Factories and warehouses move wheeled carts between stores and assembly lines on fixed rounds, and someone walks with every cart. They need a small driverless tow tractor (an AGV tugger) that pulls one loaded cart along a marked route, stops at stations and shares the aisles with people on foot.

It works indoors on dry, swept concrete at 5 to 40 °C. The routes already have magnetic tape, 30 to 50 mm wide, and 125 kHz floor tags. The site's chargers give 48 V and 30 A, and their plugs also carry a 24 V auxiliary supply and a bridged pilot pair. Each cart carries its own load and is pulled by a 16 mm cross bolt between lugs 180 mm apart, about 185 mm above the floor. Coupling must need no tools. One person must be able to push the tractor clear when its battery is flat, and steer it round in a dead end. The battery's access cover will be stepped on.

| Need | Target or limit |
|---|---|
| Towed cart | 500 kg |
| Slope on which it starts with that cart | 3 % |
| Speed on the level | at least 0.7 m/s |
| Path radius | 1.5 m |
| Running time per charge | 8 h |
| Stop from full speed with the cart, also after a drive fault | within 1.0 m |
| Accuracy at a station | 10 mm |
| Width, height | 720 mm, 900 mm |
| Length without the link to the cart | 1250 mm |
| Mass | 280 kg |
| Pull on the coupling | 1800 N |
| Rearward push on the operating panel | 400 N |
| Person on the battery's cover | 100 kg |
| Safety standard | ISO 3691-4 |
| Volume | 150 a year |
| Build cost | €15,000 each |
| Tooling | €45,000 in all |

## Design

**What the cart asks of one tyre**

1. **Pull.** Tractor and cart weigh about 740 kg. I allow 2 % rolling resistance and a start at 0.3 m/s². On 3 % that takes 740 × (9.81 × 0.05 + 0.3) = 585 N. The coupling's 1800 N is a jerk load, three times that.

2. **One steered drive wheel in front, two free wheels behind.** The alternative is two driven wheels that steer by their speed difference. With the cart 40° off line, its 395 N share of the pull acts 214 mm behind the rear axle. Holding that takes 395 × sin 40° × 0.214 = 54 N m, or 104 N at each tyre on a 522 mm track. One motor would then give (190 + 395 × cos 40°)/2 + 104 = 350 N, so I would buy two traction drives, each 60 % of the size of a single one, plus castors. With a steered wheel, the tyres' side grip takes the side pull, not motor torque. Three wheels always stand, so nothing needs springs.

3. **Weight where it grips.** I estimate 153 kg on the drive wheel, or 1500 N. The cart's pull, 182 mm high on a 544 mm wheelbase, takes off 395 × 182/544 = 132 N. The start therefore needs a friction of 585/1370 = 0.43, and a little more, as slope and start also shift the tractor's own weight back. A light tube frame would need ballast. I make the plates round the wheel thick instead: base 20 mm, two walls and bridge 25 mm, together about 70 kg. The rear floor is only 8 mm.

**Driving and turning the wheel**

4. **Traction.** The wheel is 200 mm across, so the start needs 58.5 N m. A 750 W, 2.4 N m servo through 40:1 gives 86 N m rated after losses, and 3000 rpm becomes 0.785 m/s. The planetary reducer sits inside the wheel and carries it on its own bearings, rated for 5 kN. The motor is coaxial, across the carrier's leg. An upright motor would block the steering axis, which I need for cables. Peak torque, 180 N m, is more than the tyre grips, so the drive's ramps must hold it back.

5. **Steering.** The 1.5 m path needs atan(544/1500) = 20°. I give ±90° for dead ends, with limit switches at 92° and steel stops at 97°. Scrubbing a 64 mm wide tyre on the spot takes roughly 1500 N × 0.7 × 16 mm = 17 N m. A 200 W servo, a 70:1 reducer and a 32:110 gear pair give 130 N m. That margin is generous, and a smaller servo is a later saving. At the 300 N m peak the teeth push with 2.9 kN, and the reducer's taper bearings take 4 kN. A crossed roller ring, 90 × 210 × 25 mm, carries the wheel unit.

6. **Cables on the axis.** Motor, encoder, brake and guide-sensor cables are clamped on a guard over the tyre and on a mast above. Between the clamps they twist on the steering axis, by about 250° per metre at full lock. I specify cable for 360°.

**A tall front and a low back**

7. **Electrics over the drive wheel, battery behind it.** The electrics' weight adds grip there, and the panel comes to a usable height. The 48 V, 60 Ah pack lifts straight out through a hatch. On the level, 145 N × 0.78 m/s is 113 W. At 65 % efficiency, with 50 W for controls, the tractor draws about 225 W, so 2880 Wh last about 13 h.

8. **Hatch.** It is 3 mm steel on a 264 mm span. With 1000 N at the edge of a handle well, 57.6 N m bend a section of 206 × 3²/6 = 309 mm³, which gives 186 MPa against a yield of 235.

9. **Covers chosen for the tooling budget.** An injection mould for a shell 917 mm long could use up the €45,000 by itself, and the shell is too deep to draw from a sheet. I rotomould it in PA6, 3.5 mm thick, with 1.5° draft and rounded corners. Nylon moves with heat and damp, so the shell hangs in ten rubber grommets on steel sleeves, located in front and free to slide at the rear. The console is shallow enough to thermoform in ABS, with 3° draft.

**Stopping among people**

10. **See, then touch.** A safety laser scanner in the bumper looks 1.5 m ahead at full speed. A ramp of 0.8 m/s² with 0.15 s of response stops the train in 0.12 + 0.39 = 0.5 m. If the ramp fails, the brake grips after 0.3 s. Downhill at 0.5 m/s² that makes 0.24 + 0.62 = 0.86 m. A rubber safety edge covers docking, which is crept at 0.025 m/s.

11. **Flat battery.** A key switch releases the brake and feeds controls and steering from a 24 V buffer battery, so the tractor is steered while it is pushed.

**The link to the cart**

12. **Clevis, drop pin and A-shaped drawbar.** Two 8 mm jaws stand 20 mm apart and flare to guide the eye in. The pin is 20 mm: 1800 N × 28/4 = 12.6 N m gives 16 MPa. The 8 mm drawbar can pitch in the gap, and a tube with a 17 mm bore hinges on the cart's bolt. A block between the jaws stops the swing at 70°.

**Making 150 a year**

- Frame, bumper, hitch and brackets: mostly laser-cut steel, bent or welded in jigs. This needs no dies. The guide sensor's bracket is aluminium, as steel would bend the tape's field.
- Wheel carrier: sand-cast ductile iron with 1.5° draft and 2.5 mm stock on the machined faces.
- Steering gears: turned and hobbed. The ring gear is 42CrMo4, the pinion 16MnCr5.
- Wheel hubs: turned cast iron, with TPU treads moulded on and lips round the rims.
- Cable clamps: printed PA12.
- Bought: servos, reducers, bearings, battery, drives, scanner, safety units, switches and screen.

**Wiring**

- Power runs from the pack through a 60 A fuse, an isolator and two contactors to the two servo drives.
- Scanner and safety edge plug in through one opening in the shell's nose, so the bumper comes off.
- The console's leads have service loops, so it lifts 200 mm with all of them plugged in.

**Assembly and service**

1. Weld the frame; fit the nose sockets, stub axles and rear wheels.
2. Build the drive unit on its plate. Lower it through the bridge 10 mm off centre, because the motor reaches 183 mm and the opening 180 mm. Then slide it over and bolt it down.
3. Fit the tower frames and the wired shelf; clamp the steered cables to the mast.
4. Fit tag reader, tray and battery.
5. Lower the shell; fit hitch and bumper, then plug in scanner and edge.
6. Plug in the console, hook it in front and screw it behind; lay in the hatch.

With the shell off, the steering gear is reached from the front, between the two walls. The drive unit comes out upward, but only once console, bumper, hitch, shell, shelf and the left tower frame are off.

**Check against the brief**

- 500 kg up 3 %: met on torque, 58.5 of 86 N m. Grip at 0.43 or a little more is to be tested; dust or water is the weak spot.
- Speed: met, 0.78 m/s.
- Path radius: met, at 20° of 90°.
- Running time: about 13 h calculated, to be tested.
- Stopping: 0.5 m, or 0.86 m after a fault, calculated; to be tested.
- Station accuracy: to be tested.
- Width: met, 648 mm over the rubber edge. Height: met, 784 mm over the beacon.
- Length: met, about 1125 mm from rubber edge to jaws.
- Mass: met, about 240 kg.
- Coupling pull: met, 16 MPa in the pin, and 22 MPa in the rear plate beside its windows (900 N × 121 mm over 133 × 15²/6 mm³).
- Panel push: to be tested. Each rear angle takes 200 N, 13 mm above its seat, which is only 29 MPa, but the hooks' glue, the shell and its grommets carry the push too.
- Person on the cover: met, 186 MPa in the hatch, and at most about 174 MPa in the 5 mm rim under it, with all the weight on its rear strip (1000 N × 418/4 mm over 144 × 5²/6 mm³).
- Tape, tags, charger and cart bolt: matched, by a magnetic sensor with 8 points at 10 mm, a 125 kHz reader, a 48 V, 30 A socket with pilot and auxiliary contacts, and a tube 174 mm long for the 180 mm between the lugs. Coupling needs no tools.
- Pushing and steering with a flat battery: provided for; the effort is to be tested.
- 5 to 40 °C: not shown. The temperature of drives, motors and battery under the covers is to be worked out for a 40 °C hall, then measured.
- ISO 3691-4: not shown yet. It needs a risk assessment and the performance level of each safety function, besides tests of stopping and of detecting people.
- Build cost and tooling: not costed. Before release, the parts, their assembly, the moulds for shell, console and treads, the carrier's pattern and the jigs must be priced. Laser-cut plates, weight in the frame, one traction drive and the rotomoulded shell serve both limits.

One trade-off stays. The hitch lies 214 mm behind the rear axle, so about 153 × 544/214 = 390 kg hung on it would lift the drive wheel. It may only pull.

design.py (build123d, millimetres) builds the pieces and their assembly, and ends with product, the parts list, where each made piece names the folder of its shop programs. Its other words: bodies: what moves as one, the first standing still; joins: how the copies of a body hold; joints: a tree, each at 0 in the pose drawn; holds_by: the pair that keeps a setting, or hand, or load; loose: taken away before the rest moves; stops: copies that meet at the end of a range; couples: gears, screws, belts and cables; rolls: how it runs on the floor; cables: drawn only; order: each copy with the way it comes from, and how far; show: about six seconds of the product at work; along: threaded on before the wire is fixed; carries: the load of its use; yearly: how many are made in a year; spec: the ratings, loads, sizes and flows of such a product; drives: what moves each axis; tools: tool points with their payload; unit: two parts of one bought reducer or screw. Part 1 of 4:

FILE: design.py
"""Tow tractor AGV with one steered drive wheel. The nose points to -x, the floor is z = 0."""
import functools
import math

from build123d import *


FLIP = Rot(180, 0, 0)
ON = (Align.CENTER, Align.CENTER, Align.MIN)
UNDER = (Align.CENTER, Align.CENTER, Align.MAX)
PITCH = {3: 0.5, 4: 0.7, 5: 0.8, 6: 1, 8: 1.25, 10: 1.5, 12: 1.75}
CORE = {3: 2.5, 4: 3.3, 5: 4.2, 6: 5, 8: 6.8, 10: 8.5, 12: 10.2}
CLEAR = {3: 3.4, 4: 4.5, 5: 5.5, 6: 6.6, 8: 9, 10: 11, 12: 13.5}
CAP_HEAD = {3: (5.5, 2.5), 4: (7, 3), 5: (8.5, 4), 6: (10, 5), 8: (13, 6), 10: (16, 8), 12: (18, 10)}  # ISO 4762: head, key
BUTTON_HEAD = {3: (5.7, 1.65, 2), 4: (7.6, 2.2, 2.5), 5: (9.5, 2.75, 3), 6: (10.5, 3.3, 4)}  # ISO 7380: head, height, key
EDGE_BREAK = 0.3  # chamfer on the laser-cut edges that a hand meets, left undrawn; the smaller plates are tumbled instead


def sin(a):
    return math.sin(math.radians(a))


def cos(a):
    return math.cos(math.radians(a))


def tan(a):
    return math.tan(math.radians(a))


def polar(r, a):
    return r * cos(a), r * sin(a)


def circle_of(count, pcd, start=0):
    return [polar(pcd / 2, start + k * 360 / count) for k in range(count)]


def grid(xs, ys):
    return [(x, y) for x in xs for y in ys]


def both(v):
    return -v, v


def mirrored(half):
    """A whole outline from its +y half."""
    return [(x, -y) for x, y in half] + half[::-1]


# ---- Shell
WALL, DRAFT = 3.5, 1.5
SKIRT, FRONT, REAR, HALF_W = 32, -3, 914, 286  # at the skirt's lower edge
FRONT_CUT, FRONT_R, REAR_CUT, REAR_R = 70, 45, 60, 30  # the bevelled corners
DECK, DECK_R, COVE_R, TOWER_X = 316, 22, 10, 362
SEAM_Z, SEAM_TILT, RIM_R = 523, 10, 8  # the seam under the console rises toward the rear
LEDGE_X, LEDGE_HALF, LEDGE_CUT = (42, 308), 238, 58  # opening in the tower's top
ARCH_R = 88  # 8 round the tyre, as the nylon moves by up to 5 there
HATCH_X, HATCH_SIZE, HATCH_T, HATCH_GAP, HATCH_R, HATCH_LEDGE = 596, (296, 280), 3, 1, 3, 8
GASKET_T, GASKET_RIM = 3, 40
HANDLE_Y, HANDLE_SIZE, HANDLE_WELL, HANDLE_SCREWS = 71, (107, 63), (84, 44), grid(both(48), both(25))
GRILLE_Z, GRILLE_PITCH, GRILLE_SLOT, GRILLE = 347, 8, 2.5, (88, 112, 124, 124, 112, 88)
GRILLE_ROWS = [GRILLE_Z + (k - (len(GRILLE) - 1) / 2) * GRILLE_PITCH for k in range(len(GRILLE))]
# The shell touches no steel: it hangs in rubber grommets on sleeves, located at the bumper's straps and free to slide at the rear
BUMPER_GAP, LUG_GAP, REAR_GAP = 3, 3.5, 9  # for the moulding's scatter
SHELL_HOLE, SLEEVE, SIDE_SLEEVE, REAR_SLEEVE = 18, (CLEAR[6], 12), LUG_GAP + WALL + BUMPER_GAP, 20
REAR_SCREWS, REAR_WASHER = grid(both(170), (80, 240)), (CLEAR[6], 22, 2)
SCANNER_PLUG_Y, EDGE_PLUG_Y, NOSE_PLUG_Z, ACCESS_HOLE, CHARGER_ACCESS = -100, -135, 78.5, 25, 40
NOSE_PLUG_Y, NOSE_OPENING = (SCANNER_PLUG_Y, EDGE_PLUG_Y), (85, 35, 10)  # one opening for both plugs and the fingers that turn their rings

# ---- Console
TOP, BEVEL, CREASE_R, STEP, BACK_R, CONSOLE_DRAFT = 645, 15, 13, 5, 12, 3
POD_X, POD_HALF, POD_TILT, POD_TOP, POD_R, POD_CREST_R, POD_COVE = 124, 134, 26, 717, 18, 24, 22
CHEEK_RIM, CHEEK_X, CHEEK_H, CHEEK_R, CHEEK_SLOPE = 17, 293, 1.5, 8, 30  # a raised triangle on each side of the pod: under the slope, rear edge, height, corners, flanks
SCREEN_S, SCREEN_CUT, BEZEL, GLASS, SCREEN_DEEP = 82, (138, 192), (146, 216, 4), (90, 158), 34  # 7 inch panel
SCREEN_SCREWS, CLAMP, JACK_SCREWS, JACK_LEN = grid(both(20), both(60)), (60, 222, 4), grid(both(20), both(103)), 40
SCREEN_KEY = (-56, 0, 9)  # the round key on the bezel
PANEL_HOLE, FRONT_HOLE = 22.5, 19.5  # IEC 60947-5-1: 22.3 to 22.7
TOP_BUTTON, FRONT_BUTTON = (22, 29), (19, 23)  # thread and bezel
STOP_AT, BUTTON_AT, BEACON_AT = (104, 176), grid([91], both(45)), (270, -218)
BEACON_FOOT, BEACON_D, BEACON_NECK, BEACON_LENS, BEACON_CAP, BEACON_HOLE = (66, 22), 52, 50, 82, 7, 16
BEACON_SCREWS, BEACON_WASHER = circle_of(3, 40, 60), (4.3, 12, 1)
WINDOW_Z, WINDOW_SLOT, WINDOW_RIM, FRAME_T, FRAME_LEN = 573, (170, 28), 2, 5, 364
FRONT_BUTTON_AT, FRONT_RECESS = grid(both(144), [0]), (52, 28)  # a dark recess on each side of the window
WINDOW, LAMP_SCREWS, LAMP_GAP, LAMP_BOARD = (196, 40, 8), grid(both(91), [0]), 8, (192, 22)
HOOK_T, HOOK_Y, HOOK_TOE, CONSOLE_SCREW_Z = 15, 60, 10, 596
# Two steel angles hold the console's rear wall; each is bolted through the ledge into a nut plate. Lengths run along the seam
ANGLE_T, ANGLE_W, ANGLE_H, ANGLE_S, ANGLE_Y, ANGLE_BOLTS, NUT_PLATE = 3, 60, 24, 324, 170, grid([0], both(20)), (22, 5)

# ---- Bumper
BUMPER_T, BUMPER_Z = 3, (60, 100, 156)  # upper faces of the three plates
BUMPER_X, BUMPER_R, BUMPER_TURN, BUMPER_CORNER, BUMPER_END, BUMPER_KNEE = -78, 120, 62, (-8, 308), (134, 296), 6
BAND_Z, STRAP_W, STRAP_Z, POST_AT, POST_D = 30, 35, (76, 109, 138), grid([-9], both(276)), 12
POST_LEN, POST_HOLE = BUMPER_Z[2] - BUMPER_T - BUMPER_Z[0], POST_D + 0.4
INNER_POST_AT = grid([-17], both(48))  # beside the scanner; the top plate lies on them
EDGE_H, EDGE_RAIL, EDGE_NOSE, EDGE_SWEEP, EDGE_END_R, EDGE_Z = 28, 6, 28, 61, 12, 45
EDGE_SCREW_Y, EDGE_SCREW_TURN, EDGE_CABLE_X = (-165, -55, 55, 165), 45, -58
SCANNER_X, SCANNER, SCANNER_HOOD = -44, (60, 62, 50), 37
SCANNER_SCREWS = grid(both(22), both(22))

# ---- Axes
AXLE_X, REAR_D, REAR_W = 744, 160, 50
STEER_X, DRIVE_D, DRIVE_W, STEER_RANGE = 200, 200, 64, 90
HITCH_REACH, HITCH_Z, HITCH_SWING, HITCH_PIN = 45, 182, 70, 20

# ---- Frame: S235 plates, MIG welded in a jig; heavy round the drive wheel, which needs the load to grip, and light behind it
BASE_T, FLOOR_T, PLATE_T, HEAVY_T, RAIL_T, RAIL_Y, WELL_R, CABLE_HOLE = 20, 8, 15, 25, 10, 219, 160, 16
FLOOR_Z, INNER_Y = SKIRT + BASE_T, RAIL_Y - RAIL_T
CROSS_X, CROSS_HALF, FRONT_WALL_X = 396, 246, 42
RAIL_X = CROSS_X + RAIL_T
BRIDGE_Z, BRIDGE_X, BRIDGE_HALF, BRIDGE_OPENING, BRIDGE_CUT, RISER_X = 294, 20, 260, (290, 360), 44, 38
DECK_T, DECK_FRAME_X, DECK_FRAME_HALF = 5, (CROSS_X - 7, 880), 235
RAIL_TOP, RAIL_WINDOWS = DECK - WALL - GASKET_T - DECK_T, ((550, 180, 200, 160), (768, 210, 156, 100))
REAR_PLATE_TOP, REAR_WINDOWS, REAR_WINDOW, LUG_TOP, LUG_RELIEF, LUG_TAP = 285, grid(both(138), [160]), (100, 100), 152, 16, 14
TRUNK_X, TRUNK_Y, TRUNK_D, TRUNK_Z = 312, 110, 30, 246  # where the leads from the deck rise into the tower
READER_X, READER, READER_SCREWS = 442, (50, 90, 16), grid([0], both(36))
SOCKET_X, SOCKET_T, SOCKET_Y, SOCKET_TOP, SOCKET_FOOT, SOCKET_SCREWS = 12, 3, (-161, -74), 94, 42, grid([33], (-153, -82))
SOCKET_HOLE, SOCKET_NECK, SOCKET_TAIL, NOSE_PLUG = 16.5, 10, 12, (8.5, 55)  # M12 A to IEC 61076-2-101
BATTERY, BATTERY_RUNNER, BATTERY_PLUG = (270, 228, 232), 8, (-85, -88)
TRAY_T, TRAY_LIP, TRAY_FLARE, TRAY_PLAY, TRAY_SCREWS = 2, 32, 15, 1, grid(both(90), both(60))
TIE_Y, TIE_BAR, TIE_LEN = 122, (40, 262, 4), 260
BATTERY_TOP = FLOOR_Z + TRAY_T + BATTERY[2]
TOWER_Y, TOWER_BAR_X, TOWER_BAR_W, TOWER_BAR_T, TUBE, TUBE_WALL = 240, (70, 336), 40, 6, 30, 2
TOWER_POST_X, TOWER_BOLT_X, SHELF_SCREW_X = (92, 314), (150, 256), (125, 281)
SHELF_Z, SHELF_T, SHELF_X, SHELF_HALF, SHELF_CUT = 400, 4, (26, 318), 256, 52
SPEAKER_X, SPEAKER_TAB, SPEAKER_D, SPEAKER_SCREWS = 16, (110, 302), 70, grid(both(31), both(31))
PANEL_X, PANEL_Y, PANEL_TOP, PANEL_Z, POWER_HOLE = 328, (-234, -76), 550, 520, 24.5  # the shelf's rear tab, behind holes in the tower's wall
PUSH_Y, ISOLATOR_Y, CHARGER_Y = -211, -158, -102

# ---- Hitch
HITCH_PLATE, HITCH_SCREWS = (130, 112), grid(both(48), both(39))
JAW_T, JAW_GAP, JAW_W, JAW_HOLE, JAW_SINK = 8, 20, 64, 21, 25  # the gap lets the drawbar pitch by 14 degrees
JAW_FLAT, JAW_LIP, JAW_FLARE, JAW_BEND = 24, 38, 25, 10  # the lips open to a mouth of 50
DRAWBAR_T, DRAWBAR_EYE, EYE_PLAY, DRAWBAR_NECK, DRAWBAR_SHOULDER, DRAWBAR_END, DRAWBAR_HEEL = 8, 28, 0.5, (96, 24), (120, 43), (340, 87), 46
DRAWBAR_WINDOW, DRAWBAR_SLOT, KNUCKLE = ((141, 19), (308, 57)), (106, 36, 8), (17, 25)  # the knuckle takes the cart's hinge bolt of 16
CLIP_WIRE, CLIP_HOLE, CLIP_DEPTH = 4, 4.5, 2 * JAW_T + JAW_GAP + 3
PIN_LEN = CLIP_DEPTH + 13

# ---- Rear wheels; lengths run outward from the side rail
CAP_D, CAP_FLAT, CAP_H, CAP_DIMPLE, CAP_SCREWS = 128, 102, 9, 5, circle_of(6, 112, 15)
TREAD_T, TREAD_R, TREAD_LIP = 7.5, 4, (6.5, 3)  # the tread's lips reach round the rim
WHEEL_AT, REAR_RIM, REAR_LIGHT = 17, REAR_D - 2 * TREAD_T, (circle_of(6, 84, 45), 20)
WHEEL_BEARING, WHEEL_SPACER, WHEEL_LIP, CIRCLIP = (25, 52, 15), 7, 3, (55, 2.15)  # 6205 and DIN 472
AXLE_PILOT, AXLE_FLANGE, AXLE_SCREWS, AXLE_THREAD, AXLE_LEN = 20, (76, 12), grid(both(24), both(12)), (20, 1.5), 69
BEARING_AT = (WHEEL_AT + WHEEL_LIP, WHEEL_AT + WHEEL_LIP + WHEEL_BEARING[2] + WHEEL_SPACER)
NUT_AT = BEARING_AT[1] + WHEEL_BEARING[2]

# ---- Steering
MODULE, GEAR_TEETH, PINION_TEETH, BACKLASH, STEER_RATIO = 2, 110, 32, 0.1, 70
GEAR_BACKLASH = 0.15  # the ring gear's teeth are cut thinner than the pinion's, as it grows in the quench; the pair runs in grease
CENTRES = MODULE * (GEAR_TEETH + PINION_TEETH) / 2
SLEW, SLEW_PITCH, SLEW_INNER, SLEW_OUTER, SLEW_SINK, SLEW_SEAT = (90, 210, 25), 148, circle_of(12, 112), circle_of(12, 187, 15), 8.6, 3
SLEW_Z, SLEW_RECESS = BRIDGE_Z + SLEW_SEAT - SLEW[2], SLEW[1] + 0.15
GEAR_W, GEAR_HUB, GEAR_BORE, GEAR_PILOT, GEAR_DOWEL = 20, (134, 2), 60, (70, 4), polar(56, 285)
GEAR_Z = SLEW_Z - GEAR_HUB[1] - GEAR_W
# Ring gear and drive hub are centred by their pilots alone; a dowel (diameter, length, proud) in a radial slot clocks each
GEAR_PIN, WHEEL_PIN, SLOT_PLAY = (8, 24, 12), (6, 14, 6), (2, 0.04)  # play along and across the slot
GEAR_SLOT_DEEP, HUB_SLOT_DEEP = GEAR_PIN[2] + 1, WHEEL_PIN[2] + 1
PINION_W, PINION_HUB, PINION_BORE, PINION_KEY = 24, 40, 22, (6, 32, 3.5, 2.8)  # DIN 6885: width, length, depth in shaft and in hub
PINION_WASHER = (CLEAR[8], 32, 4)
DRIVE_PLATE, DRIVE_PLATE_BORE, DRIVE_BOLTS, DRIVE_DOWELS = (290, 430), 160, grid((-120, 0, 120), both(197)), grid([60], both(194))
DRIVE_TOP, LIFTING_HOLES = BRIDGE_Z + PLATE_T, grid(both(120), both(155))
DOWEL, DOWEL_PROUD, BRIDGE_DOWEL_HOLE, PLATE_DOWEL_HOLE, DOWEL_SINK, DOWEL_SLOT = (10, 28), 8, 9.98, 10.2, 14, (16, 11)  # one hole and one slot
# The standard size 75 servo reducer: its taper roller bearings lie in a nose that reaches through the drive plate, and its shaft ends 56 from the flange.
# The teeth push with 1260 N at rated torque and 2900 N at peak, 25 from the shaft's shoulder.
GEARBOX, GEARBOX_FLANGE, GEARBOX_CORNER, GEARBOX_SCREWS = (72, 116), (76, 76, 7), 8, circle_of(4, 85, 45)
GEARBOX_PILOT, GEARBOX_NECK, GEARBOX_SHAFT, GEARBOX_TAP = (70, 18), (30, 20), 36, 19
GEARBOX_SEAT, GEARBOX_ADAPTER, ADAPTER_TURN = 4, 26, 225  # the motor's adapter stands askew, clear of the flange's screws
GEARBOX_Z, SHAFT_END = DRIVE_TOP - GEARBOX_SEAT, -GEARBOX_NECK[1] - GEARBOX_SHAFT
SERVO, SERVO_PILOT, SERVO_SHAFT, SERVO_PCD = (60, 96), (50, 3), (14, 30), 70  # 60 mm servo flange
SERVO_KEY, SERVO_FLANGE = (5, 16, 3, 2.3), 8  # DIN 6885
SERVO_SCREWS, ADAPTER_SCREWS = (circle_of(4, SERVO_PCD, 45 + turn) for turn in (0, ADAPTER_TURN))
STRIKER_R, STRIKER_T, STRIKER_ROOT, STRIKER_SCREWS, STRIKER_TOP = 128, 12, (76, 40), grid(both(28), [-90]), BRIDGE_Z - 4
STOP_D, STOP_H, STOP_ANGLE, LIMIT_ANGLE = 20, 22, 97, 92
POST_TURN = math.degrees(math.asin(STOP_D / 2 / STRIKER_R))  # from the middle of the striker's post to its flank, which trips the switches
STOP_PLACES = [polar(STRIKER_R, -90 + a) for a in both(STOP_ANGLE + 2 * POST_TURN)]
SWITCH_PLACES, SWITCH_LEN = [polar(STRIKER_R, -90 + way * (LIMIT_ANGLE + POST_TURN)) for way in (-1, 0, 1)], 46

# ---- Traction; lengths run along the axle from the wheel's middle
DRIVE_RATIO, DRIVE_RIM, DRIVE_RIM_IN, DRIVE_WEB = 40, DRIVE_D - 2 * TREAD_T, 160, 10
REDUCER_D, REDUCER_NOSE, OUTPUT_D, OUTPUT_SCREWS, OUTPUT_DOWEL = 100, -14, 80, circle_of(6, 60), polar(30, 30)
OUTPUT_AT = DRIVE_WEB - DRIVE_W / 2
LEG, LEG_R, LEG_FACE_Z, LEG_COVE, CAST_STOCK, CAST_DRAFT = (38, 54), 70, 112, 10, 2.5, 1.5
CARRIER_TOP, CARRIER_T, CARRIER_HALF = GEAR_Z - DRIVE_D / 2, 22, 74
FLANGE_D, FLANGE_T, FLANGE_SCREWS = 136, 7, circle_of(8, 124, 22.5)  # of the reducer
MOTOR_AT = LEG[1] + FLANGE_T
MOTOR_BODY, MOTOR_PILOT, MOTOR_SHAFT, MOTOR_SCREWS = (80, 122), (70, 3), (19, 35), circle_of(4, 90, 45)  # 80 mm servo flange
MOTOR_KEY, MOTOR_TAP = (6, 25, 3.5, 2.8), 14  # DIN 6885
MOTOR_PLUGS, MOTOR_PLUG_H = {"motor": (76, 24), "brake": (96, 14), "encoder": (112, 16)}, 20  # from the flange, and across
# The steered cables lie side by side on a guard over the tyre, and twist on the steering axis between two clamps
STEERED = {"guide": (-16, 5), "motor": (-4.5, 13), "encoder": (8, 7), "brake": (16.5, 5)}  # place in the row, diameter
GRIP, GRIP_SQUEEZE, GRIP_SCREWS = (66, 14, 18), 0.4, grid(both(27), [0])
GUARD_T, GUARD_Z, GUARD_TONGUE, GUARD_HALF, GUARD_Y, GUARD_TAB, GUARD_SCREWS = 3, 104, 20.5, 42, (-24, 92), (26, 78), grid(both(34), [86])
LEG_WINDOW, GUARD_GRIP_Y, CLIP_AT, CLIP_REACH, CLIP_T = (63, 21), 84, (-81, -8), 10.5, 1.2
BRACKET_T, BRACKET_SCREWS, BRACKET_X, BRACKET_Z = 5, grid([-57], (68, 90)), -115, (-80, -48)
GUIDE, GUIDE_Z, GUIDE_SCREW_Y = (17, 100, 25), -82, 40  # 18 mm above the tape

# ---- Electrics on the shelf: middle, and the screws about it
BOARD_T, BOARD_R, BOARD_HOLE, STANDOFF_H = 1.6, 3, 3.2, 10
CONTROLLER_AT, CONTROLLER, CONTROLLER_SCREWS = (110, 0), (104, 200), grid(both(47), (-95, 0, 95))
CONTROLLER_PLUGS = {name: (x, y) for x, row in (
    (-44, {"fields": -77, "home": -61, "speaker": -47, "reset": -35, "start": -23, "halt": 14, "lamp": 28, "mode": 42, "right limit": 56, "screen": 76}),
    (44, {"supply": -82, "safety": -64, "beacon": -46, "can": -30, "reader": 16, "left limit": 36, "guide": 56, "radio": 76})) for name, y in row.items()}
LAMP_PLUG = (-76, 0)
DRIVER_AT, DRIVER, DRIVER_SCREWS = grid([92], both(168)), (120, 76, 38), grid(both(55), both(26))
CONTACTOR_AT, CONTACTOR_SCREWS, CONTACTOR_H = [(192, -216), (192, -158)], grid(both(28), [0]), 62
FUSE_AT, FUSE_SCREWS, FUSE_H = (208, -114), grid(both(36), [0]), 30
RESISTOR_AT, RESISTOR, RESISTOR_SCREWS = (245, -180), (32, 50, 16), [(-12, 19), (12, -19)]
FUSE_BOX_AT, FUSE_BOX, FUSE_BOX_SCREWS = (286, -176), (44, 78, 42), grid([0], both(34))
CONVERTER_AT, CONVERTER, CONVERTER_SCREWS = (283, 175), (64, 92, 32), grid([0], both(41))
BUFFER_AT, BUFFER, BUFFER_SCREWS = (203, 63), (76, 58, 80), grid(both(33), [0])
RADIO_AT, RADIO, RADIO_SCREWS = (203, 213), (76, 44, 22), grid(both(33), [0])
DIN_AT, DIN_LEN, DIN_SCREWS, DIN_RAIL = (290, 0), 184, grid([0], both(77)), (35, 7.5, 27, 1)  # EN 60715 top-hat rail
TERMINAL_Y, TERMINAL, SAFETY_Y, SAFETY = (-56, -26, 4), (66, 28, 46), 44, (92, 45, 104)
DIODES_Y, DIODES, MONITOR_Y, MONITOR = -81, (66, 18, 46), 78, (92, 22.5, 104)
MAST_T, MAST_FOOT, MAST_KNEE, MAST_GRIP_Z, MAST_SCREWS = 3, (-76, -42), 118, 146, grid(both(20), [-66])  # from the steering axis and the shelf
MAST_FACE = -STEERED["motor"][1] / 2
SHELF_WAYS, GROMMET_HOLE, AXIS_HOLE, SERVO_HOLE = grid([RISER_X + 4], both(112)) + grid([296], both(TRUNK_Y)), 25, 56, 92
SHELF_TOP = SHELF_Z + SHELF_T
SHELF_TAPS = [(x + u, y + v) for places, screws in (
    (DRIVER_AT, DRIVER_SCREWS), (CONTACTOR_AT, CONTACTOR_SCREWS), ([FUSE_AT], FUSE_SCREWS), ([RESISTOR_AT], RESISTOR_SCREWS), ([FUSE_BOX_AT], FUSE_BOX_SCREWS), ([CONVERTER_AT], CONVERTER_SCREWS),
    ([BUFFER_AT], BUFFER_SCREWS), ([RADIO_AT], RADIO_SCREWS), ([(STEER_X, 0)], MAST_SCREWS), ([DIN_AT], DIN_SCREWS)) for x, y in places for u, v in screws]
STANDOFF_AT = [(CONTROLLER_AT[0] + u, CONTROLLER_AT[1] + v) for u, v in CONTROLLER_SCREWS]


# ---- Planes and outlines that several pieces share
def lean(z):
    """How far the walls have drawn in at this height."""
    return (z - SKIRT) * tan(DRAFT)


def wall(facing, out, z, inset=0, draft=DRAFT):
    """A leaning wall's plane at height z: it faces that bearing and stands so far out at the skirt; its y runs up the wall."""
    return Plane((*polar(out - inset - lean(z), facing), z), (*polar(1, facing + 90), 0), (*polar(cos(draft), facing), sin(draft)))


def console_step(z):
    """How far the console's walls, which lean more, stand inside the line of the shell's."""
    return STEP + (z - SEAM_Z) * (tan(CONSOLE_DRAFT) - tan(DRAFT))


def console_wall(facing, out, z, inset=0):
    return wall(facing, out, z, console_step(z) + inset, CONSOLE_DRAFT)


def slope(x, z, tilt):
    return Plane((x, 0, z), (cos(tilt), 0, sin(tilt)), (-sin(tilt), 0, cos(tilt)))


def plan(inset, rear=REAR, rear_cut=REAR_CUT):
    """The body's corners from above, so far inside the skirt."""
    shift, y = inset * tan(22.5), HALF_W - inset
    tail = [(rear - rear_cut - shift, y), (rear - inset, HALF_W - rear_cut - shift)] if rear_cut else [(rear - inset, y)]
    return mirrored([(FRONT + inset, HALF_W - FRONT_CUT - shift), (FRONT + FRONT_CUT + shift, y), *tail])


def bevelled(x0, x1, half, cut):
    """A rectangle with its front corners cut off."""
    return mirrored([(x0, half - cut), (x0 + cut, half), (x1, half)])


def upright(builder):
    return builder.edges().filter_by(lambda e: e.geom_type == GeomType.LINE and abs(e.tangent_at(0).Z) > 0.95)


def holes(places, d, z=0):
    with Locations(*[(x, y, z) for x, y in places]):
        Hole(d / 2)


def tapped(places, d, depth):
    """Blind threads that go in along -z of each place; the drill runs two pitches further."""
    with Locations(*places):
        Cylinder(d / 2, depth, align=UNDER, mode=Mode.SUBTRACT)
        Cylinder(CORE[d] / 2, depth + 2 * PITCH[d], align=UNDER, mode=Mode.SUBTRACT)


def on(plane, places, z=0):
    return [plane.location * Pos(x, y, z) for x, y in places]


def level(z, x=0, y=0):
    return Plane((x, y, z))


def beneath(z, x=0, y=0):
    """A plane that looks down; its x is the product's."""
    return Plane((x, y, z), (1, 0, 0), (0, 0, -1))


def turned(profile):
    """A solid of revolution about z from (diameter, z) corners."""
    with BuildPart() as part:
        with BuildSketch(Plane.XZ):
            Polygon(*[(d / 2, z) for d, z in profile], align=None)
        revolve(axis=Axis.Z)
    return part.part


def ring(bore, d, z0, z1):
    return turned([(bore, z0), (d, z0), (d, z1), (bore, z1)])


SEAM = slope(0, SEAM_Z, SEAM_TILT)
POD = slope(POD_X, TOP, POD_TILT)
ANGLE_SEATS = on(SEAM, grid([ANGLE_S], both(ANGLE_Y)))
LEDGE_BOLTS = [seat * Pos(x, y) for seat in ANGLE_SEATS for x, y in ANGLE_BOLTS]
SCREEN = Plane(POD.location * Pos(SCREEN_S, 0, 0))
CONSOLE_FRONT = console_wall(180, -FRONT, WINDOW_Z)
CONSOLE_BACK = console_wall(0, TOWER_X, CONSOLE_SCREW_Z)
HITCH_SEAT = wall(0, REAR, HITCH_Z, WALL + REAR_GAP)
REAR_PLATE = wall(0, REAR, FLOOR_Z + PLATE_T * sin(DRAFT), WALL + REAR_GAP).offset(-PLATE_T)
HITCH = Plane(HITCH_SEAT.offset(PLATE_T + HITCH_REACH).origin, HITCH_SEAT.z_dir, HITCH_SEAT.y_dir)  # on the pin, square to the hitch plate
STRAP_X = BUMPER_END[0] - STRAP_W / 2
BUMPER_NOSE = BUMPER_CORNER[1] - (BUMPER_CORNER[0] - BUMPER_X) / tan(BUMPER_TURN)
BUMPER_ARC = (BUMPER_X + BUMPER_R, BUMPER_NOSE - BUMPER_R * tan(BUMPER_TURN / 2))  # centre of the corner's arc
AXLE = Plane((STEER_X, 0, DRIVE_D / 2), (1, 0, 0), (0, 1, 0))  # the traction axis; its -y is up
MOTOR = AXLE.offset(MOTOR_AT)
STUBS = [Plane((AXLE_X, s * RAIL_Y, REAR_D / 2), (-s, 0, 0), (0, s, 0)) for s in (-1, 1)]
PINION = Plane((STEER_X, CENTRES, GEAR_Z + (GEAR_W - PINION_W) / 2), (0, -1, 0), (0, 0, 1))


# ==== Console: formed ABS
@functools.cache
def shell_form(inset, foot=SKIRT):
    with BuildPart() as form:
        with BuildSketch(level(foot)):
            Polygon(*plan(inset + lean(foot)), align=None)
        extrude(amount=TOP - foot, taper=DRAFT)
        split(bisect_by=SEAM.offset(-inset), keep=Keep.BOTTOM)
        with BuildSketch(Plane.XZ):
            Polygon(*[(TOWER_X - inset - lean(z), z) for z in (TOP, DECK - inset)], (REAR, DECK - inset), (REAR, TOP), align=None)
        extrude(amount=HALF_W, both=True, mode=Mode.SUBTRACT)
        fillet(upright(form).filter_by_position(Axis.X, FRONT, STEER_X), FRONT_R - inset)
        fillet(upright(form).filter_by_position(Axis.X, AXLE_X, REAR), REAR_R - inset)
        fillet(form.edges().filter_by(Axis.Y).sort_by_distance((TOWER_X, 0, DECK))[0], COVE_R + inset)
        fillet(upright(form).filter_by_position(Axis.X, STEER_X, TOWER_X)[0], DECK_R - inset)  # runs on round the deck
        fillet(form.faces().filter_by(SEAM)[0].edges(), RIM_R - inset)
    return form.part


def ledge_opening():
    with BuildSketch() as opening:
        Polygon(*bevelled(*LEDGE_X, LEDGE_HALF, LEDGE_CUT), align=None)
        fillet(opening.vertices(), 12)
    return opening.sketch


def hatch_opening():
    with BuildSketch(level(DECK, HATCH_X)) as opening:
        RectangleRounded(*HATCH_SIZE, HATCH_R)
    return opening.sketch


def wheel_arch():
    with BuildSketch(Plane.XZ) as arch:
        with Locations((AXLE_X, 0)):
            Rectangle(2 * ARCH_R, REAR_D / 2, align=(Align.CENTER, Align.MIN))
        with Locations((AXLE_X, REAR_D / 2)):
            Circle(ARCH_R)
        split(bisect_by=Plane.XZ.offset(-SKIRT / 2), keep=Keep.BOTTOM)
    return arch.sketch


def hitch_opening():
    with BuildSketch(Plane.YZ.offset(REAR)) as opening:
        with Locations((0, HITCH_Z)):
            RectangleRounded(HITCH_PLATE[0] + 8, HITCH_PLATE[1] + 8, 10)
    return opening.sketch


def nose_opening():
    with BuildSketch(Plane.YZ.offset(FRONT)) as opening:
        with Locations((sum(NOSE_PLUG_Y) / 2, NOSE_PLUG_Z)):
            RectangleRounded(*NOSE_OPENING)
    return opening.sketch


def grille():
    """Speaker slots, across and up the front wall."""
    with BuildSketch() as slots:
        for z, length in zip(GRILLE_ROWS, GRILLE):
            with Locations((0, z)):
                SlotOverall(length, GRILLE_SLOT)
    return slots.sketch


def strap_screws(out=0):
    return [wall(90 * s, HALF_W, z).location * Pos(-s * STRAP_X, 0, out) for s in (-1, 1) for z in STRAP_Z]


def rear_screws(out=0):
    return [wall(0, REAR, z).location * Pos(y, 0, out) for y, z in REAR_SCREWS]


def tower_back(*ys):
    return on(wall(0, TOWER_X, PANEL_Z), grid(ys, [0]))


def shell_holes():
    return [(strap_screws() + rear_screws(), SHELL_HOLE), (tower_back(PUSH_Y, ISOLATOR_Y), ACCESS_HOLE), (tower_back(CHARGER_Y), CHARGER_ACCESS), (LEDGE_BOLTS, CLEAR[5])]


def make_shell():
    with BuildPart() as shell:
        add(shell_form(0))
        add(shell_form(WALL, SKIRT - 1), mode=Mode.SUBTRACT)
        extrude(level(DECK) * ledge_opening(), TOP - DECK, dir=(0, 0, 1), mode=Mode.SUBTRACT)
        extrude(hatch_opening(), 2 * WALL, both=True, mode=Mode.SUBTRACT)
        extrude(wheel_arch(), HALF_W + 1, both=True, mode=Mode.SUBTRACT)
        extrude(Plane.YZ * grille(), STEER_X, mode=Mode.SUBTRACT)
        extrude(hitch_opening(), 5 * WALL, both=True, mode=Mode.SUBTRACT)
        extrude(nose_opening(), 3 * WALL, both=True, mode=Mode.SUBTRACT)
        for places, d in shell_holes():
            with Locations(*places):
                Cylinder(d / 2, 4 * WALL, mode=Mode.SUBTRACT)
    return shell.part


def pod_cheek(inset):
    """Its foot runs into the pod's cove, so that it leaves the tool."""
    side, bevel = Plane((0, inset - POD_HALF, TOP), (1, 0, 0), (0, -cos(CONSOLE_DRAFT), sin(CONSOLE_DRAFT))), inset * tan(CHEEK_SLOPE / 2)
    tip, rear, foot = POD_X + (CHEEK_RIM + bevel) / sin(POD_TILT), CHEEK_X - bevel, -CHEEK_R
    with BuildPart() as cheek:
        with BuildSketch(side.offset(-1)) as outline:
            Polygon((tip + foot / tan(POD_TILT), foot), (rear + 3, foot), (rear, (rear - tip) * tan(POD_TILT)), align=None)
            fillet(outline.vertices(), CHEEK_R - bevel)
        extrude(amount=CHEEK_H + 1, taper=90 - CHEEK_SLOPE)
    return cheek.part


@functools.cache
def console_form(inset, foot=SEAM_Z - 10):
    past, sunk = TOWER_X + 60, 40
    with BuildPart() as pod:
        with BuildSketch(level(TOP - sunk)):
            half = POD_HALF - inset + sunk * tan(CONSOLE_DRAFT)
            Polygon(*mirrored([(0, half), (past, half)]), align=None)
        extrude(amount=POD_TOP - inset - TOP + sunk, taper=CONSOLE_DRAFT)
        split(bisect_by=POD.offset(-inset), keep=Keep.BOTTOM)
        fillet(pod.edges().filter_by(Axis.Y).group_by(Axis.Z)[-1].sort_by(Axis.X)[0], POD_CREST_R - inset)
        fillet(pod.edges().filter_by(Axis.X).group_by(Axis.Z)[-1], POD_R - inset)
    with BuildPart() as form:
        with BuildSketch(level(foot)):
            Polygon(*plan(console_step(foot) + inset + lean(foot), past + 60, 0), align=None)
        extrude(amount=TOP - inset - foot, taper=CONSOLE_DRAFT)
        chamfer(form.faces().sort_by(Axis.Z)[-1].edges().filter_by_position(Axis.X, FRONT, past), BEVEL - 2 * inset * tan(22.5) * cos(45))
        fillet(form.edges().filter_by_position(Axis.X, FRONT, past).filter_by_position(Axis.Z, foot + 1, TOP + 1), CREASE_R - inset)
        add(pod.part)
        top = form.faces().filter_by(Plane.XY).sort_by(Axis.Z)[1]
        fillet(top.inner_wires()[0].edges().sort_by(Axis.X)[0], POD_COVE + inset)  # blends the pod into the top
        back = console_wall(0, TOWER_X, TOP, inset)
        split(bisect_by=back, keep=Keep.BOTTOM)
        fillet(form.faces().filter_by(back)[0].edges().sort_by(Axis.Z)[-1], BACK_R - inset)
        cheek = pod_cheek(inset)
        add([cheek, cheek.mirror(Plane.XZ)])
    return form.part


def screen_opening():
    with BuildSketch(SCREEN) as opening:
        RectangleRounded(*SCREEN_CUT, 3)
    return opening.sketch


def front_openings():
    """The window and the recess on each side of it."""
    with BuildSketch(Plane.YZ) as openings:
        with Locations((0, WINDOW_Z)):
            SlotOverall(*WINDOW_SLOT)
            with Locations(*FRONT_BUTTON_AT):
                SlotOverall(*FRONT_RECESS)
    return openings.sketch


def make_console():
    with BuildPart() as console:
        add(console_form(0))
        add(console_form(WALL, SEAM_Z - 11), mode=Mode.SUBTRACT)
        split(bisect_by=SEAM, keep=Keep.TOP)
        extrude(screen_opening(), WALL + 1, both=True, mode=Mode.SUBTRACT)
        extrude(front_openings(), POD_X / 2, mode=Mode.SUBTRACT)
        for places, d in console_holes():
            with Locations(*places):
                Cylinder(d / 2, 3 * WALL, mode=Mode.SUBTRACT)
    return console.part


def console_holes():
    return [(on(level(TOP), [STOP_AT, *BUTTON_AT]), PANEL_HOLE),
            (on(level(TOP), [BEACON_AT]), BEACON_HOLE),
            (on(level(TOP, *BEACON_AT), BEACON_SCREWS), CLEAR[4]),
            (on(CONSOLE_BACK, grid(both(ANGLE_Y), [0])), CLEAR[5])]


def on_seam(out, facing, up, inset=WALL):
    """Where the inside of a console wall stands at a height above the seam: along the seam, and square to it."""
    side = console_wall(facing, out, SEAM_Z).offset(-inset)
    return SEAM.to_local_coords(side.intersect(Axis(SEAM.origin + SEAM.z_dir * up, SEAM.x_dir))).X, up


def make_console_hook():
    """Bonded inside the console's front; its toe slides under the ledge."""
    lip, under = LEDGE_X[0] / cos(SEAM_TILT), -WALL - 0.8
    with BuildPart() as hook:
        with BuildSketch():
            Polygon(on_seam(-FRONT, 180, 0.5), (lip + 2, 0.5), (lip + 2, under), (lip - HOOK_TOE + 3, under), (lip - HOOK_TOE, under - 2), (lip - HOOK_TOE, under - 9),
                    (lip + 14, under - 9), (lip + 14, 10), (lip + 4, 20), on_seam(-FRONT, 180, 20), align=None)
        extrude(amount=HOOK_T)
    return hook.part


def seam_side(y):
    return Plane(SEAM.origin + Vector(0, y + HOOK_T / 2, 0), SEAM.x_dir, (0, -1, 0))


def angle_tap():
    """The mouth of the thread for the console's screw, in the angle's own coordinates."""
    return ANGLE_SEATS[1].inverse() * on(CONSOLE_BACK, [(ANGLE_Y, 0)], -WALL)[0]


def make_console_angle():
    """Its origin is on the ledge, between its two bolts."""
    heel, top = (on_seam(TOWER_X, 0, up, WALL + ANGLE_T / 2)[0] - ANGLE_S for up in (ANGLE_T / 2, ANGLE_H))
    with BuildPart() as angle:
        extrude(Plane.XZ * bent_strip([(-NUT_PLATE[0] / 2, ANGLE_T / 2), (heel, ANGLE_T / 2), (top, ANGLE_H)], ANGLE_T, ANGLE_T), ANGLE_W / 2, both=True)
        holes(ANGLE_BOLTS, CLEAR[5])
        with Locations(angle_tap()):
            Cylinder(2.5, 3 * ANGLE_T, mode=Mode.SUBTRACT)
    return angle.part


def make_nut_plate():
    """Under the ledge; spreads the bolts' load on the nylon."""
    with BuildPart() as plate:
        with BuildSketch():
            RectangleRounded(NUT_PLATE[0], ANGLE_W, 4)
        extrude(amount=NUT_PLATE[1])
        holes(ANGLE_BOLTS, 5)
    return plate.part


def make_window_frame():
    """Bonded behind the console's front; sets the window back, shows as a step round it, and is the floor of the two buttons' recesses."""
    with BuildPart() as frame:
        with BuildSketch():
            RectangleRounded(FRAME_LEN, WINDOW[1], 4)
            SlotOverall(*(v - 2 * WINDOW_RIM for v in WINDOW_SLOT), mode=Mode.SUBTRACT)
        extrude(amount=FRAME_T)
        holes(FRONT_BUTTON_AT, FRONT_HOLE)
    return frame.part


def make_window():
    with BuildPart() as window:
        with BuildSketch():
            RectangleRounded(*WINDOW[:2], 4)
        extrude(amount=WINDOW[2])
        holes(LAMP_SCREWS, 3)
    return window.part


def bent_strip(corners, t, r):
    """The section of a bent sheet whose middle runs through these corners, with inside radius r."""
    with BuildSketch() as section:
        with BuildLine():
            FilletPolyline(*corners, radius=r + t / 2)
            offset(amount=t / 2, side=Side.BOTH)
        make_face()
        for end, inner in ((corners[0], corners[1]), (corners[-1], corners[-2])):  # square ends
            with Locations(Location(end, math.degrees(math.atan2(end[1] - inner[1], end[0] - inner[0])))):
                Rectangle(t, 1.2 * t, align=(Align.MIN, Align.CENTER), mode=Mode.SUBTRACT)
    return section.sketch


def make_screen_clamp():
    """Screwed to the screen's back; its four jack screws bear on the pod from inside and draw the bezel down."""
    with BuildPart() as clamp:
        with BuildSketch():
            RectangleRounded(*CLAMP[:2], 4)
        extrude(amount=CLAMP[2])
        holes(SCREEN_SCREWS, CLEAR[4])
        holes(JACK_SCREWS, 4)
    return clamp.part


def make_hatch():
    with BuildPart() as hatch:
        with BuildSketch():
            RectangleRounded(*(v - 2 * HATCH_GAP for v in HATCH_SIZE), HATCH_R)
            with Locations(*grid([0], both(HANDLE_Y))):
                RectangleRounded(HANDLE_WELL[0] + 4, HANDLE_WELL[1] + 4, 6, mode=Mode.SUBTRACT)
        extrude(amount=HATCH_T)
        holes([(x, y + v) for x, y in HANDLE_SCREWS for v in both(HANDLE_Y)], CLEAR[3])
    return hatch.part


def make_hatch_gasket():
    """Beds the hatch, which lies on it by its weight, and the shell's deck round it; it is no seal."""
    with BuildPart() as gasket:
        with BuildSketch():
            RectangleRounded(*(v + 2 * GASKET_RIM for v in HATCH_SIZE), GASKET_RIM / 2)
            RectangleRounded(*(v - 2 * HATCH_LEDGE for v in HATCH_SIZE), HATCH_R, mode=Mode.SUBTRACT)
        extrude(amount=GASKET_T)
    return gasket.part


# ==== Bumper: three plates on two straps and four posts
def bumper_outline(inset=0, end=BUMPER_END[0]):
    """The bumper from above, filled in."""
    side = Vector(BUMPER_END) - Vector(BUMPER_CORNER)
    tail = Vector(BUMPER_CORNER) + side * ((end + 20 - BUMPER_CORNER[0]) / side.X)
    with BuildSketch() as outline:
        Polygon(*mirrored([(BUMPER_X, BUMPER_NOSE), BUMPER_CORNER, (tail.X, tail.Y)]), align=None)
        fillet(outline.vertices().group_by(Axis.X)[1], BUMPER_KNEE)
        fillet(outline.vertices().group_by(Axis.X)[0], BUMPER_R)
        if inset:
            offset(amount=-inset)
        split(bisect_by=Plane.YZ.offset(end), keep=Keep.BOTTOM)
    return outline.sketch


def bumper_plate(top, notched=True):
    """A plate that follows the shell at its height, with a notch for each strap."""
    inset = lean(top - BUMPER_T) - BUMPER_GAP
    with BuildSketch() as body:
        Polygon(*plan(inset), align=None)
        fillet(body.vertices(), FRONT_R + BUMPER_GAP)
        if notched:
            with Locations((BUMPER_END[0] - STRAP_W, 0)):
                Rectangle(2 * STRAP_W, 2 * (HALF_W - inset + BUMPER_T), align=(Align.MIN, Align.CENTER))
    with BuildPart() as plate:
        extrude(bumper_outline() - body.sketch, BUMPER_T, dir=(0, 0, 1))
    return plate.part


def make_bumper_top():
    with BuildPart() as plate:
        add(bumper_plate(BUMPER_Z[2], notched=False))
        holes(POST_AT, CLEAR[6])
    return plate.part


def make_bumper_middle():
    with BuildPart() as plate:
        add(bumper_plate(BUMPER_Z[1]))
        holes(POST_AT + INNER_POST_AT, POST_HOLE)
        with BuildSketch():  # the scanner stands in it
            with Locations((SCANNER_X - 10, 0)):
                RectangleRounded(SCANNER[0] + 23, SCANNER[1] + 3, 4)
        extrude(amount=BUMPER_T, mode=Mode.SUBTRACT)
    return plate.part


def make_bumper_floor():
    with BuildPart() as plate:
        add(bumper_plate(BUMPER_Z[0]))
        holes([(SCANNER_X + x, y) for x, y in SCANNER_SCREWS], CLEAR[4])
        holes([(EDGE_CABLE_X, EDGE_PLUG_Y)], CABLE_HOLE)
    return plate.part


def edge_screws():
    """On the band's outer face, looking out."""
    straight = [Plane((BUMPER_X, y, EDGE_Z), z_dir=(-1, 0, 0)).location for y in EDGE_SCREW_Y]
    out = [Vector(-cos(EDGE_SCREW_TURN), s * sin(EDGE_SCREW_TURN), 0) for s in (-1, 1)]
    return straight + [Plane(Vector(BUMPER_ARC[0], math.copysign(BUMPER_ARC[1], v.Y), EDGE_Z) + v * BUMPER_R, z_dir=v).location for v in out]


def edge_cable():
    return Plane((BUMPER_X, EDGE_PLUG_Y, EDGE_Z - 2), z_dir=(-1, 0, 0)).location


def make_bumper_band():
    """Under the lowest plate; carries the safety edge. Its z is the product's."""
    with BuildPart() as band:
        extrude(level(BAND_Z) * (bumper_outline() - bumper_outline(BUMPER_T)), BUMPER_Z[0] - BUMPER_T - BAND_Z, dir=(0, 0, 1))
        for places, d in ((edge_screws(), CLEAR[4]), ([edge_cable()], 8)):
            with Locations(*places):
                Cylinder(d / 2, 4 * BUMPER_T, mode=Mode.SUBTRACT)
    return band.part


def strap_holes(foot):
    return [(0, (z - foot) / cos(DRAFT)) for z in STRAP_Z]


def make_bumper_strap():
    foot = BUMPER_Z[0] - BUMPER_T
    with BuildPart() as strap:
        with BuildSketch():
            Rectangle(STRAP_W, BUMPER_Z[2] - BUMPER_T - foot - 0.1, align=(Align.CENTER, Align.MIN))
        extrude(amount=BUMPER_T)
        holes(strap_holes(foot), CLEAR[6])
    return strap.part


def make_bumper_post():
    with BuildPart() as post:
        Cylinder(POST_D / 2, POST_LEN, align=ON)
        tapped([(0, 0, POST_LEN)], 6, 12)
    return post.part


def edge_sweep(section):
    """A section (outward, up) carried along the bumper's nose and round both corners."""
    start = Plane((BUMPER_X, 0, EDGE_Z), (-1, 0, 0), (0, 1, 0))
    with BuildPart() as strip:
        extrude(start * section, BUMPER_ARC[1], dir=(0, 1, 0))
        revolve(strip.faces().sort_by(Axis.Y)[-1], Axis((*BUMPER_ARC, 0), (0, 0, -1)), EDGE_SWEEP)
        mirror(about=Plane.XZ)
    return strip.part


def make_edge_rail():
    with BuildSketch() as section:
        Rectangle(EDGE_RAIL, EDGE_H, align=(Align.MIN, Align.CENTER))
    with BuildPart() as rail:
        add(edge_sweep(section.sketch))
        with Locations(*edge_screws()):
            Cylinder(2, 2 * EDGE_RAIL + 0.2, mode=Mode.SUBTRACT)
    return rail.part


def make_edge_rubber():
    with BuildSketch() as section:
        with Locations((EDGE_RAIL, 0)):
            Rectangle(7, EDGE_H, align=(Align.MIN, Align.CENTER))
            Rectangle(EDGE_NOSE - EDGE_RAIL, EDGE_H - 7, align=(Align.MIN, Align.CENTER))
        fillet(section.vertices().group_by(Axis.X)[-1], 9)
        fillet(section.vertices().filter_by(lambda v: abs(v.Y) > EDGE_H / 2 - 1 and v.X > EDGE_RAIL + 1), 2.5)
        with Locations((EDGE_NOSE - 11, 0)):
            Circle(5.5, mode=Mode.SUBTRACT)  # the switching chamber
    end = Pos(*BUMPER_ARC) * Rot(0, 0, 180 - EDGE_SWEEP) * Pos(BUMPER_R + EDGE_NOSE, 0)
    with BuildSketch() as corner:
        Rectangle(2 * EDGE_END_R, 2 * EDGE_END_R)
        with Locations((-EDGE_END_R, EDGE_END_R)):
            Circle(EDGE_END_R, mode=Mode.SUBTRACT)
    with BuildPart() as rubber:
        add(edge_sweep(section.sketch))
        for face in rubber.faces().filter_by(GeomType.PLANE).filter_by(lambda f: f.inner_wires()):  # the end caps, rounded
            extrude(Face(face.inner_wires()[0]), EDGE_END_R + 2, dir=-face.normal_at())
        for nose in (end * corner.sketch, (end * corner.sketch).mirror(Plane.XZ)):
            extrude(nose, BUMPER_Z[0], dir=(0, 0, 1), mode=Mode.SUBTRACT)
    return rubber.part


# ==== Frame
FLOOR_TAPS = {8: grid([HATCH_X], both(TIE_Y)), 6: [(HATCH_X + x, y) for x, y in TRAY_SCREWS], 5: [(READER_X + x, y) for x, y in READER_SCREWS]}
SOCKET_TAP, TAIL = 11, REAR - WALL - REAR_GAP - lean(FLOOR_Z)


def make_base_plate():
    inset = WALL + LUG_GAP + lean(FLOOR_Z)
    with BuildPart() as plate:
        with BuildSketch() as outline:
            Polygon(*plan(inset, RAIL_X + inset, 0), align=None)
            fillet(outline.vertices().filter_by_position(Axis.X, FRONT, STEER_X), FRONT_R)
            fillet(outline.vertices().group_by(Axis.X)[-1], 8)
        extrude(amount=BASE_T)
        holes([(STEER_X, 0)], 2 * WELL_R)
        holes(SOCKET_SCREWS, CORE[5])
        tapped(on(level(BASE_T), SOCKET_SCREWS), 5, SOCKET_TAP)
    return plate.part


def make_floor_plate():
    """Butts on the base plate, flush with its top."""
    with BuildPart() as plate:
        with BuildSketch():
            Polygon(*mirrored([(RAIL_X, RAIL_Y), (TAIL, RAIL_Y)]), align=None)
        extrude(amount=FLOOR_T)
        holes([(READER_X, 0)], CABLE_HOLE)
        for d, places in FLOOR_TAPS.items():
            holes(places, d)
    return plate.part


def make_front_wall():
    """Carries the bridge; the steering gear is reached between the two walls, from the front. Drawn in the product's x and z."""
    with BuildPart() as plate:
        with BuildSketch():
            with Locations((FRONT_WALL_X, FLOOR_Z)):
                Rectangle(CROSS_X - FRONT_WALL_X, BRIDGE_Z - HEAVY_T - FLOOR_Z, align=Align.MIN)
        extrude(amount=HEAVY_T)
    return plate.part


RAIL_HOLES = [(AXLE_X + x, REAR_D / 2 + y) for x, y in AXLE_SCREWS]


def make_side_rail():
    """Drawn in the product's x and z."""
    with BuildPart() as rail:
        with BuildSketch():
            Polygon((RAIL_X, FLOOR_Z), (TAIL, FLOOR_Z), (TAIL + lean(FLOOR_Z) - lean(REAR_PLATE_TOP), REAR_PLATE_TOP), (DECK_FRAME_X[1], RAIL_TOP), (RAIL_X, RAIL_TOP), align=None)
            for x, z, length, height in RAIL_WINDOWS:
                with Locations((x, z)):
                    RectangleRounded(length, height, 30, mode=Mode.SUBTRACT)
        extrude(amount=RAIL_T)
        holes([(AXLE_X, REAR_D / 2)], AXLE_PILOT)
        holes(RAIL_HOLES, CLEAR[10])
    return rail.part


CROSS_WAYS = grid(both(TRUNK_Y), [TRUNK_Z])

def make_cross_plate():
    with BuildPart() as plate:
        with BuildSketch():
            with Locations((0, FLOOR_Z)):
                Rectangle(2 * CROSS_HALF, RAIL_TOP - FLOOR_Z, align=(Align.CENTER, Align.MIN))
            with Locations((0, 155)):
                RectangleRounded(220, 110, 30, mode=Mode.SUBTRACT)
        extrude(amount=RAIL_T)
        holes(CROSS_WAYS, TRUNK_D)
    return plate.part


def rear_plate_taps():
    flat = lambda places: [tuple(REAR_PLATE.to_local_coords(p.position))[:2] for p in places]
    return {6: flat(rear_screws()), 12: flat(on(HITCH_SEAT, HITCH_SCREWS))}


def make_rear_plate():
    with BuildPart() as plate:
        with BuildSketch():
            Rectangle(2 * INNER_Y, REAR_PLATE_TOP - FLOOR_Z, align=(Align.CENTER, Align.MIN))
            with Locations(*[(y, z - FLOOR_Z) for y, z in REAR_WINDOWS]):
                RectangleRounded(*REAR_WINDOW, 25, mode=Mode.SUBTRACT)
        extrude(amount=PLATE_T)
        for d, places in rear_plate_taps().items():
            holes(places, d)
    return plate.part


BRIDGE_BOLTS, BRIDGE_DOWELS = ([(STEER_X + x, y) for x, y in places] for places in (DRIVE_BOLTS, DRIVE_DOWELS))
TOWER_BOLTS, TOWER_TAP, BRIDGE_WAYS = grid(TOWER_BOLT_X, both(TOWER_Y)), 16, grid([RISER_X], NOSE_PLUG_Y)


def make_bridge():
    """The drive unit is lowered through it."""
    with BuildPart() as plate:
        with BuildSketch():
            Polygon(*bevelled(BRIDGE_X, CROSS_X, BRIDGE_HALF, BRIDGE_CUT), align=None)
            with Locations((STEER_X, 0)):
                RectangleRounded(*BRIDGE_OPENING, 15, mode=Mode.SUBTRACT)
        extrude(amount=HEAVY_T)
        holes(BRIDGE_WAYS, CABLE_HOLE)
        holes(BRIDGE_DOWELS, BRIDGE_DOWEL_HOLE)
        holes(BRIDGE_BOLTS, 12)
        tapped(on(level(HEAVY_T), TOWER_BOLTS), 8, TOWER_TAP)
    return plate.part


def make_deck_frame():
    """Carries the shell's deck, and the hatch on its inner rim."""
    x0, x1 = DECK_FRAME_X
    with BuildPart() as plate:
        with BuildSketch():
            Polygon(*mirrored([(x0, DECK_FRAME_HALF), (x1 - 24, DECK_FRAME_HALF), (x1, DECK_FRAME_HALF - 24)]), align=None)
            with Locations((HATCH_X, 0)):
                RectangleRounded(*(v - 2 * HATCH_LEDGE for v in HATCH_SIZE), HATCH_R, mode=Mode.SUBTRACT)
        extrude(amount=DECK_T)
    return plate.part


def lug_holes():
    return [Plane.YZ.offset(-PLATE_T / 2).location.inverse() * wall(90, HALF_W, z).offset(-WALL - LUG_GAP).location for z in STRAP_Z]


def make_lug():
    """A rib between front wall and base plate; a bumper strap's sleeves are screwed to its edge. Drawn in the product's y and z."""
    root, edge = INNER_Y + HEAVY_T, lambda z: (HALF_W - lean(z) - (WALL + LUG_GAP) / cos(DRAFT), z)
    with BuildPart() as lug:
        with BuildSketch():
            Polygon((root + LUG_RELIEF, FLOOR_Z), edge(FLOOR_Z), edge(LUG_TOP), (root, LUG_TOP), (root, FLOOR_Z + LUG_RELIEF), align=None)
        extrude(amount=PLATE_T)
        tapped(lug_holes(), 6, LUG_TAP)
    return lug.part


def socket_seats(z=0):
    """Behind the bracket's upright, looking ahead."""
    return [Plane((SOCKET_X + SOCKET_T - z, y, NOSE_PLUG_Z), (0, 1, 0), (-1, 0, 0)).location for y in NOSE_PLUG_Y]


def make_socket_bracket():
    """Holds the sockets into which the bumper's two leads are plugged through the shell."""
    x, z = SOCKET_X + SOCKET_T / 2, FLOOR_Z + SOCKET_T / 2
    with BuildPart() as bracket:
        extrude(Plane.XZ.offset(-SOCKET_Y[1]) * bent_strip([(SOCKET_FOOT, z), (x, z), (x, SOCKET_TOP)], SOCKET_T, SOCKET_T), SOCKET_Y[1] - SOCKET_Y[0], dir=(0, -1, 0))
        holes(SOCKET_SCREWS, CLEAR[5], FLOOR_Z)
        with Locations(*socket_seats()):
            Cylinder(SOCKET_HOLE / 2, 3 * SOCKET_T, mode=Mode.SUBTRACT)
    return bracket.part


def tower_bar(hole):
    with BuildPart() as bar:
        with BuildSketch():
            with Locations((sum(TOWER_BAR_X) / 2, 0)):
                RectangleRounded(TOWER_BAR_X[1] - TOWER_BAR_X[0], TOWER_BAR_W, 4)
        extrude(amount=TOWER_BAR_T)
        holes(grid(TOWER_POST_X, [0]), 8)  # vents for the posts
        holes(grid(TOWER_BOLT_X, [0]), hole)
    return bar.part


def make_tower_foot():
    return tower_bar(CLEAR[8])


def make_tower_head():
    with BuildPart() as bar:
        add(tower_bar(16))  # lets the driver through to the foot's screws
        holes(grid(SHELF_SCREW_X, [0]), 6)
    return bar.part


POST_H = SHELF_Z - BRIDGE_Z - 2 * TOWER_BAR_T


def make_tower_post():
    with BuildPart() as post:
        with BuildSketch():
            RectangleRounded(TUBE, TUBE, 2 * TUBE_WALL)
            RectangleRounded(TUBE - 2 * TUBE_WALL, TUBE - 2 * TUBE_WALL, TUBE_WALL, mode=Mode.SUBTRACT)
        extrude(amount=POST_H)
    return post.part


SPEAKER_SEAT = Plane((SPEAKER_X + SHELF_T, 0, GRILLE_Z - SHELF_Z), (0, 1, 0), (1, 0, 0))  # on the shelf's tab


def panel(y):
    """On the outer face of the shelf's rear tab."""
    return Plane((PANEL_X, y, PANEL_Z), (0, 1, 0), (1, 0, 0)).location


def make_shelf():
    """Carries the electrics; a tab in front holds the speaker behind the slots, one behind the isolator, the push switch and the charge socket."""
    x, back, z = SPEAKER_X + SHELF_T / 2, PANEL_X - SHELF_T / 2, SHELF_T / 2
    with BuildPart() as shelf:
        with BuildSketch() as outline:
            Polygon(*bevelled(*SHELF_X, SHELF_HALF, SHELF_CUT), align=None)
            fillet(outline.vertices(), 8)
        extrude(amount=SHELF_T)
        holes([(STEER_X, CENTRES)], SERVO_HOLE)
        holes([(STEER_X, 0)], AXIS_HOLE)
        holes(SHELF_WAYS, GROMMET_HOLE)
        holes(grid(SHELF_SCREW_X, both(TOWER_Y)), CLEAR[6])
        holes(SHELF_TAPS, 4)
        holes(STANDOFF_AT, 3)
        extrude(Plane.XZ * bent_strip([(SHELF_X[0] + 1, z), (x, z), (x, SPEAKER_TAB[1] - SHELF_Z)], SHELF_T, SHELF_T), SPEAKER_TAB[0] / 2, both=True)
        extrude(Plane.XZ.offset(-PANEL_Y[1]) * bent_strip([(SHELF_X[1] - 1, z), (back, z), (back, PANEL_TOP - SHELF_Z)], SHELF_T, SHELF_T), PANEL_Y[1] - PANEL_Y[0], dir=(0, -1, 0))
        fillet(shelf.edges().filter_by(Axis.X).group_by(Axis.Z)[-1], 8)
        for places, d in ((on(SPEAKER_SEAT, [(0, 0)]), SPEAKER_D), (on(SPEAKER_SEAT, SPEAKER_SCREWS), 4),
                          *(([Pos(0, 0, -SHELF_Z) * panel(y)], hole) for y, hole in ((PUSH_Y, PANEL_HOLE), (ISOLATOR_Y, POWER_HOLE), (CHARGER_Y, POWER_HOLE)))):
            with Locations(*places):
                Cylinder(d / 2, 3 * SHELF_T, mode=Mode.SUBTRACT)
    return shelf.part


MAST_GRIP = Plane((0, MAST_FACE, MAST_GRIP_Z), (1, 0, 0), (0, 1, 0))


def make_cable_mast():
    """Holds the upper clamp of the steered cables on the steering axis, which is its z."""
    z, y = MAST_T / 2, MAST_FACE - MAST_T / 2
    with BuildPart() as mast:
        extrude(Plane.YZ * bent_strip([(MAST_FOOT[0], z), (MAST_FOOT[1], z), (y, MAST_KNEE), (y, MAST_GRIP_Z + GRIP[1] / 2)], MAST_T, MAST_T), GRIP[0] / 2, both=True)
        holes(MAST_SCREWS, CLEAR[4])
        with Locations(*on(MAST_GRIP, GRIP_SCREWS)):
            Cylinder(2, 3 * MAST_T, mode=Mode.SUBTRACT)
    return mast.part


def make_cable_clamp():
    """Presses each steered cable on the plate under it."""
    with BuildPart() as clamp:
        with BuildSketch(Plane.XZ) as section:
            Rectangle(GRIP[0], GRIP[2], align=(Align.CENTER, Align.MIN))
            fillet(section.vertices().group_by(Axis.Y)[-1], 2)
            for x, d in STEERED.values():
                with Locations((x, -GRIP_SQUEEZE)):
                    SlotOverall(2 * d, d, rotation=90, mode=Mode.SUBTRACT)
        extrude(amount=GRIP[1] / 2, both=True)
        holes(GRIP_SCREWS, CLEAR[4])
    return clamp.part


def tray_section(size):
    """The lips lean out, so that the pack slides to its place by its weight."""
    lip = lambda z: (size / 2 + TRAY_PLAY + TRAY_T / 2 / cos(TRAY_FLARE) + (z - TRAY_T - BATTERY_RUNNER) * tan(TRAY_FLARE), z)
    half = [lip(TRAY_T / 2), lip(TRAY_LIP)]
    return bent_strip([(-x, z) for x, z in half[::-1]] + half, TRAY_T, TRAY_T)


def make_battery_tray():
    (x, y), rod = (v / 2 - 6 for v in BATTERY[:2]), 12
    with BuildPart() as tray:
        extrude(Plane.XZ * tray_section(BATTERY[0]), y, both=True)
        for way in (-1, 1):  # the side lips leave room for the tie rods
            extrude(Plane.YZ.offset(way * rod) * tray_section(BATTERY[1]), x - rod, dir=(way, 0, 0))
        holes(TRAY_SCREWS, CLEAR[6])
    return tray.part


def make_hold_down_bar():
    with BuildPart() as bar:
        with BuildSketch():
            RectangleRounded(*TIE_BAR[:2], 6)
        extrude(amount=TIE_BAR[2])
        holes(grid([0], both(TIE_Y)), CLEAR[8])
    return bar.part


# ==== Hitch
def make_hitch_plate():
    with BuildPart() as plate:
        with BuildSketch():
            RectangleRounded(*HITCH_PLATE, 6)
        extrude(amount=PLATE_T)
        holes(HITCH_SCREWS, CLEAR[12])
    return plate.part
